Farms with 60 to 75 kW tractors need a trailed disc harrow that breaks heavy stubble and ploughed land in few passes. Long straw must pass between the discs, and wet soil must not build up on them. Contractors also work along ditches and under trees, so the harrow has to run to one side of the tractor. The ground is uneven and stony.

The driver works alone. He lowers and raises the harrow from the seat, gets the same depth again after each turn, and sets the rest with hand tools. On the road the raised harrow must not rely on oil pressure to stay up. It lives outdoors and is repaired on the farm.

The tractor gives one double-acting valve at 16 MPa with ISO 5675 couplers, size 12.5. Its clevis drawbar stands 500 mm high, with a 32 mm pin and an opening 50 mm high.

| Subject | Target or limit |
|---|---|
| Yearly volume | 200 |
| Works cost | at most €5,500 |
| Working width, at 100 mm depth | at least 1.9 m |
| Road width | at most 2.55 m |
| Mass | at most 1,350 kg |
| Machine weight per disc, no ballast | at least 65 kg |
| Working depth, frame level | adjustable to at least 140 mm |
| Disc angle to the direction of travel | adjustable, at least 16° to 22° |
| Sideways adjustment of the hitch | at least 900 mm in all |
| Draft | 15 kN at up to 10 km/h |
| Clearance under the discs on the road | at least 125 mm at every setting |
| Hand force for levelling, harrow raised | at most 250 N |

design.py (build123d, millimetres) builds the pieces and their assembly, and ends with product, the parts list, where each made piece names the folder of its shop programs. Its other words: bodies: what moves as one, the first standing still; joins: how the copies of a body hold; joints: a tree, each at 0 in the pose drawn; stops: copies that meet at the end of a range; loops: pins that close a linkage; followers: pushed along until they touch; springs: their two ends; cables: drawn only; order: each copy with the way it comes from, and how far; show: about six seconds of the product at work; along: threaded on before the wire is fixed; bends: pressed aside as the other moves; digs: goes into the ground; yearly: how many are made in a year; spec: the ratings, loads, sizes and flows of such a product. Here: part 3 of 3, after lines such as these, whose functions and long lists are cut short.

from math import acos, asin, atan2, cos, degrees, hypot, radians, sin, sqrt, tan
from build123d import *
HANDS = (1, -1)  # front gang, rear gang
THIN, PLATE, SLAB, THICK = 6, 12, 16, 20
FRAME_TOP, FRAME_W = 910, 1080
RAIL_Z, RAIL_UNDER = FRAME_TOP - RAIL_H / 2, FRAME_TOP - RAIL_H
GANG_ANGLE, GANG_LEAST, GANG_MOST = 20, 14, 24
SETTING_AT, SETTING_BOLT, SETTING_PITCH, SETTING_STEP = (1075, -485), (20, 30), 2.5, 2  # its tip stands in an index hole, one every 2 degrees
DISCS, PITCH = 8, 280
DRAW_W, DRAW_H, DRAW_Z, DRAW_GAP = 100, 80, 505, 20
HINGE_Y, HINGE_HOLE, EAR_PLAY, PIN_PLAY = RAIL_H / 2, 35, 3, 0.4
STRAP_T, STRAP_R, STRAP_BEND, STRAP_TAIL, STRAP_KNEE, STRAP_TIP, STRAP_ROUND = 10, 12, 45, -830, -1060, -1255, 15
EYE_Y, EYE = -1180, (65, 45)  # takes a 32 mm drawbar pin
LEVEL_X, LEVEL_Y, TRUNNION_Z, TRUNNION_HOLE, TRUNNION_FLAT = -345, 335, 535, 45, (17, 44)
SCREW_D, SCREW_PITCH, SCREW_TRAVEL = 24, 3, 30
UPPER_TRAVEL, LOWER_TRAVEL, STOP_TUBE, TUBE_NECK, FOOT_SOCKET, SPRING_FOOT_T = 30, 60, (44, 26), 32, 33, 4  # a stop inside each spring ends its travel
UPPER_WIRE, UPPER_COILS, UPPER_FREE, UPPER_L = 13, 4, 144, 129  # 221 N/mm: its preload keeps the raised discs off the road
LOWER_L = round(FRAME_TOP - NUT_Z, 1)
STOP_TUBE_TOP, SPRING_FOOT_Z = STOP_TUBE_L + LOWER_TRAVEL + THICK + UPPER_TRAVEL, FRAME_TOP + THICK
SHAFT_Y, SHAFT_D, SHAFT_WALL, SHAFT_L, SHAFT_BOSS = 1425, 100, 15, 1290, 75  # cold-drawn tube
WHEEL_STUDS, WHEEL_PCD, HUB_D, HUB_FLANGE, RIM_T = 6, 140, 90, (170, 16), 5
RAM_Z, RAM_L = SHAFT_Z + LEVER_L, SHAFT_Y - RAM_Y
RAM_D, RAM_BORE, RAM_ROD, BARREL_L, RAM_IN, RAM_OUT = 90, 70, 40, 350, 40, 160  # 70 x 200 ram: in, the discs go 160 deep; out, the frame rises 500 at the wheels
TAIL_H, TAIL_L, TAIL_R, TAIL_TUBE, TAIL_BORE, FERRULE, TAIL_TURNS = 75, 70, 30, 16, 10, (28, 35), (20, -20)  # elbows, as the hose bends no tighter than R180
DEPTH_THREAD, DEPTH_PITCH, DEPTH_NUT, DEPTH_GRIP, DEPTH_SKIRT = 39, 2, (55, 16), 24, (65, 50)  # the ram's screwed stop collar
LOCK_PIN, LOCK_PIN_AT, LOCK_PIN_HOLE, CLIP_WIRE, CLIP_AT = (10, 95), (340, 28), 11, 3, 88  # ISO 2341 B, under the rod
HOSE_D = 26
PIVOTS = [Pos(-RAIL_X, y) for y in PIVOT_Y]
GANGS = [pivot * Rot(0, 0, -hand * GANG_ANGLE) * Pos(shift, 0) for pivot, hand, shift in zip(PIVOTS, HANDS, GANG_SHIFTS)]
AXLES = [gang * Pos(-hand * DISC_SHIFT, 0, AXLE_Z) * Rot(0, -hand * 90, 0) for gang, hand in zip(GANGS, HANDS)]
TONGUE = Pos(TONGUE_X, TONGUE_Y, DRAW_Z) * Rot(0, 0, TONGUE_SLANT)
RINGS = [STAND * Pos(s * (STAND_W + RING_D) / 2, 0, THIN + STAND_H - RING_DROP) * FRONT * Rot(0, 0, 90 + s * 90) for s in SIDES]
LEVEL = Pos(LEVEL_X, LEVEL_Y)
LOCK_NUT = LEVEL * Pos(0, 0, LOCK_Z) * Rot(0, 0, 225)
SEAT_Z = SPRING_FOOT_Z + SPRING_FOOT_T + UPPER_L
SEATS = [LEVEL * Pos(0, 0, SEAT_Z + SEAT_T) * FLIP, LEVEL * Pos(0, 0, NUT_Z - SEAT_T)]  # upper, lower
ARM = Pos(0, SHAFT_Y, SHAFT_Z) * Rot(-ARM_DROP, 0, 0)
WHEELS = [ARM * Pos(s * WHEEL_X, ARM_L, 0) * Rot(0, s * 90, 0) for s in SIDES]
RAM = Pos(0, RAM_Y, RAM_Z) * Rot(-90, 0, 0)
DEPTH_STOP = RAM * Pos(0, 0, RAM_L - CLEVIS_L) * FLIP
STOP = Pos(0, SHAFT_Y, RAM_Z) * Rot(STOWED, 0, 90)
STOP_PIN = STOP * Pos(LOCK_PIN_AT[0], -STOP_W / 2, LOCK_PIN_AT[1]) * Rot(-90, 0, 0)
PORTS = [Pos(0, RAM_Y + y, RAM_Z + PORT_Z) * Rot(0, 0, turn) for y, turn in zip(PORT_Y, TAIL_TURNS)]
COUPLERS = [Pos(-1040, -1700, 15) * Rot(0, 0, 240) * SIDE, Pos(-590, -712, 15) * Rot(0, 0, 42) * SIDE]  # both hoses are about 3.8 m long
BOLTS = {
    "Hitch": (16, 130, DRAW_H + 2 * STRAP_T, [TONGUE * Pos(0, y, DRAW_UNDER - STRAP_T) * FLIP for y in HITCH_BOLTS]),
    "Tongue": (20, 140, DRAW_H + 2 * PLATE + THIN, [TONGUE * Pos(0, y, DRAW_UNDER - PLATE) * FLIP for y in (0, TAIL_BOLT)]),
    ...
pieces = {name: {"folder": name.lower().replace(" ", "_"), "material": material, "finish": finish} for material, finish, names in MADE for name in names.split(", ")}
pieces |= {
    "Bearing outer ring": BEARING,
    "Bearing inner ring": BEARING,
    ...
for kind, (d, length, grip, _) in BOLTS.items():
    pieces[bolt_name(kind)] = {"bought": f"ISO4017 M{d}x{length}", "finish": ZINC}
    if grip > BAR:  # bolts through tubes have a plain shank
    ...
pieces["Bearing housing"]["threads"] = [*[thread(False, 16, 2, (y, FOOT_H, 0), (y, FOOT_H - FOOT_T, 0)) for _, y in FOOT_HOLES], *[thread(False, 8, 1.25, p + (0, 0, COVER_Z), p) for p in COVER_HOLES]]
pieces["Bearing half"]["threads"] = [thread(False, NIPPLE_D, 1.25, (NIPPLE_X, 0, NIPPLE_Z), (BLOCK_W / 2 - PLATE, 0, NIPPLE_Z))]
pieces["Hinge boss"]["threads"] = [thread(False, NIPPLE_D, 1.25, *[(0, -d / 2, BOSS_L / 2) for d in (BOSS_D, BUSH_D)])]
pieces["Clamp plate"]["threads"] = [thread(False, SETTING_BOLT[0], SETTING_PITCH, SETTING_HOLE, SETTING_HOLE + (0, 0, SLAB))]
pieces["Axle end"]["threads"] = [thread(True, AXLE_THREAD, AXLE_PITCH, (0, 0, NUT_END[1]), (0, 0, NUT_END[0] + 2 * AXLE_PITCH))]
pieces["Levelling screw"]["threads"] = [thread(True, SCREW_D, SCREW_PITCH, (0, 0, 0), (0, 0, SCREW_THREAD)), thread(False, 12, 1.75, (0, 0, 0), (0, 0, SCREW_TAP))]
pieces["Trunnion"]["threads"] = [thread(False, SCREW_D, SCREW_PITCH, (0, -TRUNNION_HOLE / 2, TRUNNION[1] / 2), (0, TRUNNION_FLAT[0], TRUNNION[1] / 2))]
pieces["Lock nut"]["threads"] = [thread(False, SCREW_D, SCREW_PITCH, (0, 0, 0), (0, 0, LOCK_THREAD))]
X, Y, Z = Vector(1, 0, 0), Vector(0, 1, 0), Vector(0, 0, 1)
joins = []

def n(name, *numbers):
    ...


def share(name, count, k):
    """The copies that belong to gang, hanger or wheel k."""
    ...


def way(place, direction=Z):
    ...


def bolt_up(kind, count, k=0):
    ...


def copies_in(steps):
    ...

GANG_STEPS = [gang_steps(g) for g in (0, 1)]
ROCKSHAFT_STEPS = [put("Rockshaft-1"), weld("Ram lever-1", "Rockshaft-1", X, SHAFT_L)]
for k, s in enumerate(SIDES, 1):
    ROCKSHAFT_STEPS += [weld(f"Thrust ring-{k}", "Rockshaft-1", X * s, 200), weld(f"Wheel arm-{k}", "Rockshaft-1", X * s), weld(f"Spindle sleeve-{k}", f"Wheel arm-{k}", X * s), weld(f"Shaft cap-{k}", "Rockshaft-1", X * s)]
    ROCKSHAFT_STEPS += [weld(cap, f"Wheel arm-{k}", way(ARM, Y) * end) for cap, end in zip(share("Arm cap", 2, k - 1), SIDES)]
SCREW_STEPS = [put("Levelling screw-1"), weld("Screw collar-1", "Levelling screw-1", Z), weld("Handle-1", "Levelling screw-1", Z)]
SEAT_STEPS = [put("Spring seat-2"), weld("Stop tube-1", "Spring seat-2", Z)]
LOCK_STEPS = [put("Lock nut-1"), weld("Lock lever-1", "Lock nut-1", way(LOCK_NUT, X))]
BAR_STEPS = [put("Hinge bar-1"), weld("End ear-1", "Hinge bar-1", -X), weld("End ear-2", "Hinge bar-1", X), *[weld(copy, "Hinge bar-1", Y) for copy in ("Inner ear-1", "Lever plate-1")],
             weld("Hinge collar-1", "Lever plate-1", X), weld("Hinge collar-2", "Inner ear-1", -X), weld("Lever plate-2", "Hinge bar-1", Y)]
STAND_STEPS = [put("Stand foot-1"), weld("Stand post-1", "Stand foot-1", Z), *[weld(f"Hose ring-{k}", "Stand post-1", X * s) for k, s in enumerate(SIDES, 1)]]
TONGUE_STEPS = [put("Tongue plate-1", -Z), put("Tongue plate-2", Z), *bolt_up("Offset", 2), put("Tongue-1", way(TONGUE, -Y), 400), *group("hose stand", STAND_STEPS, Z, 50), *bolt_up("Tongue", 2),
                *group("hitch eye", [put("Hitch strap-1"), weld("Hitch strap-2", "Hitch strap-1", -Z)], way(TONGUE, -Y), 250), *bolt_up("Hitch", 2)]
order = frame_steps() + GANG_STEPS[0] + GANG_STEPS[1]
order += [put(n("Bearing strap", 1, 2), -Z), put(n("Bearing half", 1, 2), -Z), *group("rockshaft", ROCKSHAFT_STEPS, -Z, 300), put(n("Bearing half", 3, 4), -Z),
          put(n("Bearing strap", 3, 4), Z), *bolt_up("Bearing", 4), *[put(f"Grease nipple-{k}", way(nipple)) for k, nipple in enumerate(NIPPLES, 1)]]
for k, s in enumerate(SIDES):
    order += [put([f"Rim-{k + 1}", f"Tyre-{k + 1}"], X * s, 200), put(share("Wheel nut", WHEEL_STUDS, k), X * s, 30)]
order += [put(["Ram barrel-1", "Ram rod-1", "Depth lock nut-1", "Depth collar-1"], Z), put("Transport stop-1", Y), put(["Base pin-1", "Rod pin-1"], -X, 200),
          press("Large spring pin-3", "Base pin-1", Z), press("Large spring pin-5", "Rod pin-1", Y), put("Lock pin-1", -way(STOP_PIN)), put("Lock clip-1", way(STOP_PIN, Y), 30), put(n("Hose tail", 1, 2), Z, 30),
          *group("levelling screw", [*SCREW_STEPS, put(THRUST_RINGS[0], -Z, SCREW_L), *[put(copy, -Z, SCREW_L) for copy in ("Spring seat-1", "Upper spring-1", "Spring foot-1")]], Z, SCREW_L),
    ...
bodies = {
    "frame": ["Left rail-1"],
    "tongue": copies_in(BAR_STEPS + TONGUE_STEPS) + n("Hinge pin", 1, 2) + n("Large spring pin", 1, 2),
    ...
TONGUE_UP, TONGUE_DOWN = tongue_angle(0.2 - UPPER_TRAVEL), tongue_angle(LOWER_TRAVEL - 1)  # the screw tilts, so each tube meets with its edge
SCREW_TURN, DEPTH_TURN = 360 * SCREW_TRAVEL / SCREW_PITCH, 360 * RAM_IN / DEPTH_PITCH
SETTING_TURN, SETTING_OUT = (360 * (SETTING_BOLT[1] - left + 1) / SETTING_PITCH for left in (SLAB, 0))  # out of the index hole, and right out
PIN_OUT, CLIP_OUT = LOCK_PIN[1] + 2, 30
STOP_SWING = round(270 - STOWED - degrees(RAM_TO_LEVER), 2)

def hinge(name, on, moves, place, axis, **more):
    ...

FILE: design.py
joints = [
    hinge("tongue", "frame", "tongue", Pos(0, HINGE_Y, DRAW_Z), X, range=[TONGUE_UP, TONGUE_DOWN], holds_by="load"),  # the ground works it against the springs; the screw moves this range 6 degrees either way
    hinge("trunnion", "tongue", "trunnion", LEVEL * Pos(0, 0, TRUNNION_Z), X),
    hinge("level", "trunnion", "screw", LEVEL * Pos(0, 0, TRUNNION_Z), Z, type="screw", pitch=SCREW_PITCH, range=[-SCREW_TURN, SCREW_TURN], after={"lock": SCREW_TURN}, holds_by=["Levelling screw-1", "Trunnion-1"]),
    hinge("lock", "screw", "lock nut", LOCK_NUT, Z, type="screw", pitch=SCREW_PITCH, range=[0, SCREW_TURN], holds_by=["Lock nut-1", "Levelling screw-1"]),
    *[hinge(name, "screw", name, seat, Z) for name, seat in zip(("upper seat", "lower seat"), SEATS)],
    hinge("spring foot", "screw", "spring foot", LEVEL * Pos(0, 0, SPRING_FOOT_Z), Z, type="slide", range=[0, UPPER_TRAVEL]),
    hinge("lift", "frame", "rockshaft", ARM, X),
    hinge("ram swing", "frame", "barrel", RAM, X),
    hinge("ram", "barrel", "rod", RAM, Y, type="slide", range=[-RAM_IN, RAM_OUT], holds_by=["Ram rod-1", "Ram barrel-1"]),  # oil that the tractor's valve traps holds it
    hinge("depth", "rod", "depth stop", DEPTH_STOP, -Y, type="screw", pitch=DEPTH_PITCH, range=[0, DEPTH_TURN], holds_by=["Depth collar-1", "Ram rod-1"]),  # 8 mm of depth a turn
    hinge("transport stop", "rockshaft", "transport stop", STOP, X, range=[0, STOP_SWING], after={"ram": RAM_OUT, "lock clip": CLIP_OUT, "lock pin": PIN_OUT}, holds_by="hand"),  # stowed, it lies past centre; in use the lock pin goes back in
    hinge("lock pin", "transport stop", "lock pin", STOP_PIN, -way(STOP_PIN), type="slide", range=[0, PIN_OUT], after={"lock clip": CLIP_OUT}, comes_out=True),
    hinge("lock clip", "lock pin", "lock clip", STOP_PIN * Pos(0, 0, CLIP_AT), way(STOP_PIN, Y), type="slide", range=[0, CLIP_OUT], comes_out=True, holds_by=["Lock clip-1", "Lock pin-1"]),
]
stops = [
    {"joint": "tongue", "at": TONGUE_UP, "between": ["Spring foot-1", "Spring bracket-1"]},  # with the upper seat on the foot
    {"joint": "tongue", "at": TONGUE_DOWN, "between": ["Stop tube-1", "Spring bracket-1"]},
    {"joint": "spring foot", "at": 0, "between": ["Spring foot-1", "Stop tube-1"]},
    {"joint": "spring foot", "at": UPPER_TRAVEL, "between": ["Spring foot-1", "Spring seat-1"]},
    {"joint": "lock", "at": 0, "between": ["Lock nut-1", "Trunnion-1"]},
    {"joint": "lock", "at": SCREW_TURN, "between": ["Lock nut-1", "Spring nut-1"]},
    {"joint": "level", "at": -SCREW_TURN, "between": ["Lock nut-1", "Trunnion-1"]},
    {"joint": "level", "at": SCREW_TURN, "between": ["Stop washer-1", "Trunnion-1"]},
    *[{"joint": "ram", "at": end, "between": ["Ram rod-1", "Ram barrel-1"]} for end in (-RAM_IN, RAM_OUT)],
    {"joint": "depth", "at": 0, "between": ["Depth lock nut-1", "Ram rod-1"]},
    {"joint": "depth", "at": DEPTH_TURN, "between": ["Depth collar-1", "Ram barrel-1"]},
    {"joint": "lock pin", "at": 0, "between": ["Lock pin-1", "Transport stop-1"]},
    {"joint": "transport stop", "at": 0, "between": ["Transport stop-1", "Ram lever-1"]},
    {"joint": "transport stop", "at": STOP_SWING, "between": ["Transport stop-1", "Depth collar-1"]},
]
TURNING = ("Axle", "Axle end", "Axle head", "Disc", "Spool", "Long half spool", "Short half spool", "Axle washer", "Axle nut washer", "Axle nut", "Axle spring pin", "Bearing inner ring")
for k, (end, side) in enumerate((("front", "left"), ("rear", "right"))):
    gang = [copy for copy in copies_in(GANG_STEPS[k]) if copy not in copies_in(bolt_up("Pivot", 1, k) + bolt_up("Setting", 1, k))]
    bodies[f"{end} setting bolt"] = [f"Setting bolt-{k + 1}"]
    bodies[f"{end} gang"] = [copy for copy in gang if copy.rpartition("-")[0] in TURNING]
    bodies[f"{end} beam"] = [copy for copy in gang if copy not in bodies[f"{end} gang"]]
    bodies[f"{side} wheel"] = [f"{part}-{k + 1}" for part in ("Hub", "Rim", "Tyre")] + share("Wheel nut", WHEEL_STUDS, k)
    swing = [GANG_LEAST - GANG_ANGLE, GANG_MOST - GANG_ANGLE]
    joints += [hinge(f"{end} angle", "frame", f"{end} beam", PIVOTS[k] * Pos(0, 0, RAIL_UNDER - SLAB), Z * -HANDS[k], range=swing, after={f"{end} setting": SETTING_TURN}, holds_by=[f"Clamp washer-{2 * k + 1}", f"Angle plate-{k + 1}"]),
               hinge(f"{end} setting", f"{end} beam", f"{end} setting bolt", BOLTS["Setting"][3][k], -Z, type="screw", pitch=SETTING_PITCH, range=[0, SETTING_OUT], comes_out=True, holds_by=[f"Setting bolt-{k + 1}", f"Clamp plate-{k + 1}"]),
               hinge(f"{end} discs", f"{end} beam", f"{end} gang", AXLES[k], way(GANGS[k], X)),
               hinge(f"{side} wheel", "rockshaft", f"{side} wheel", WHEELS[k], X)]
    stops += [{"joint": f"{end} angle", "at": limit, "between": [f"Clamp bolt-{2 * k + 1}", f"Angle plate-{k + 1}"]} for limit in swing]
    stops += [{"joint": f"{end} setting", "at": 0, "between": [f"Setting bolt-{k + 1}", f"Clamp plate-{k + 1}"]}]


def hose(port, over, ring, loose, coupler):
    """From a port over the frame, through a ring and along the floor: (place, direction)."""
    through = [("barrel", (port * Pos(0, -TAIL_L, TAIL_H)).position, way(port, -Y)), *[("frame", *p) for p in over], ("tongue", ring.position, (-0.1, -1, -0.7)),
               *[("frame", *p) for p in loose], ("frame", coupler.position, way(coupler))]
    return {"d": HOSE_D, "finish": "black rubber", "through": [[body, list(p), list(d)] for body, p, d in through]}


FLOOR = HOSE_D / 2
product = {
    "name": "Trailed offset disc harrow",
    "yearly": 200,
    "pieces": pieces,
    "bodies": bodies,
    "joins": joins,
    "joints": joints,
    "stops": stops,
    "followers": [{"joint": "spring foot", "between": ["Spring foot-1", "Spring bracket-1"], "toward": -1}],
    "bends": [["Lock clip-1", "Lock pin-1"]],
    "loops": [{"between": ["rod", "rockshaft"], "at": [0, SHAFT_Y, RAM_Z], "axis": [1, 0, 0]},
              {"between": ["lower seat", "frame"], "type": "slot", "at": [LEVEL_X, LEVEL_Y, FRAME_TOP + THICK / 2], "axis": [1, 0, 0], "along": [0, 0, 1]}],  # the stop tube's neck slides and tilts in the bracket's round hole
    "springs": [{"copy": "Upper spring-1", "from": ["spring foot", [LEVEL_X, LEVEL_Y, SEAT_Z - UPPER_L]], "to": ["upper seat", [LEVEL_X, LEVEL_Y, SEAT_Z]]},
                {"copy": "Lower spring-1", "from": ["frame", [LEVEL_X, LEVEL_Y, FRAME_TOP]], "to": ["lower seat", [LEVEL_X, LEVEL_Y, FRAME_TOP - LOWER_L]]}],
    "cables": [
        hose(PORTS[1], [((-85, 860, 1055), (-0.15, -1, -0.35)), ((-105, 620, 980), (0, -1, -0.2)), ((-120, 200, 935), (0, -1, -0.05))], RINGS[0],
             [((-135, -430, 540), (-0.15, -0.1, -1)), ((-260, -430, 180), (-0.5, -0.05, -1)), ((-425, -545, FLOOR), (-0.4, -1, 0)), ((-660, -1015, FLOOR), (-0.55, -1, 0))], COUPLERS[0]),
        hose(PORTS[0], [((55, 620, 1045), (0, -1, -0.4)), ((35, 160, 925), (0, -1, -0.05))], RINGS[1],
             [((-45, -500, 660), (-0.4, -0.6, -1)), ((-110, -700, 470), (-0.2, -0.6, -1)), ((-187, -1140, FLOOR), (0, -1, 0)), ((-340, -1420, FLOOR), (-1, 0, 0)), ((-575, -1265, FLOOR), (-0.7, 1, 0)), ((-683, -975, FLOOR + HOSE_D), (0, 1, 0))], COUPLERS[1]),
    ],
    "order": order,
    "spec": {"grams": 1180000, "use": "outdoor, vehicle", "mates": [["Rim-1", "PCD 140"]],  # 15 kN of draft; the lift needs 10 kN m, and the ram gives 62 kN at 16 MPa
             "loads": [{"on": f"Hitch strap-{k}", "newtons": 7500, "way": list(way(TONGUE, -Y)), "at": list((TONGUE * Pos(0, EYE_Y - EYE[0] / 2, z)).position)} for k, z in ((1, STRAP_T / 2), (2, -STRAP_T / 2))],
             "work": [{"drive": "ram", "by": "fluid", "out": "lift", "travel": 50, "newtons": 10000000, "rated": 61500}]},
    "digs": n("Disc", *range(1, 2 * DISCS + 1)),
    "show": [{"move": {"ram": -RAM_IN}, "seconds": 1}, {"move": {"front discs": 540, "rear discs": 540}, "seconds": 2.5, "steady": True},
             {"move": {"front setting": SETTING_TURN, "rear setting": SETTING_TURN, "lock": 1440}, "seconds": 0.5},
             {"move": {"front angle": GANG_LEAST - GANG_ANGLE, "rear angle": GANG_LEAST - GANG_ANGLE}, "seconds": 1},
             {"move": {"level": 1440, "upper seat": -1440, "lower seat": -1440, "tongue": -degrees(4 * SCREW_PITCH / (LEVEL_Y - HINGE_Y))}, "seconds": 1.2}, {"move": {"ram": 0}, "seconds": 1}],
}
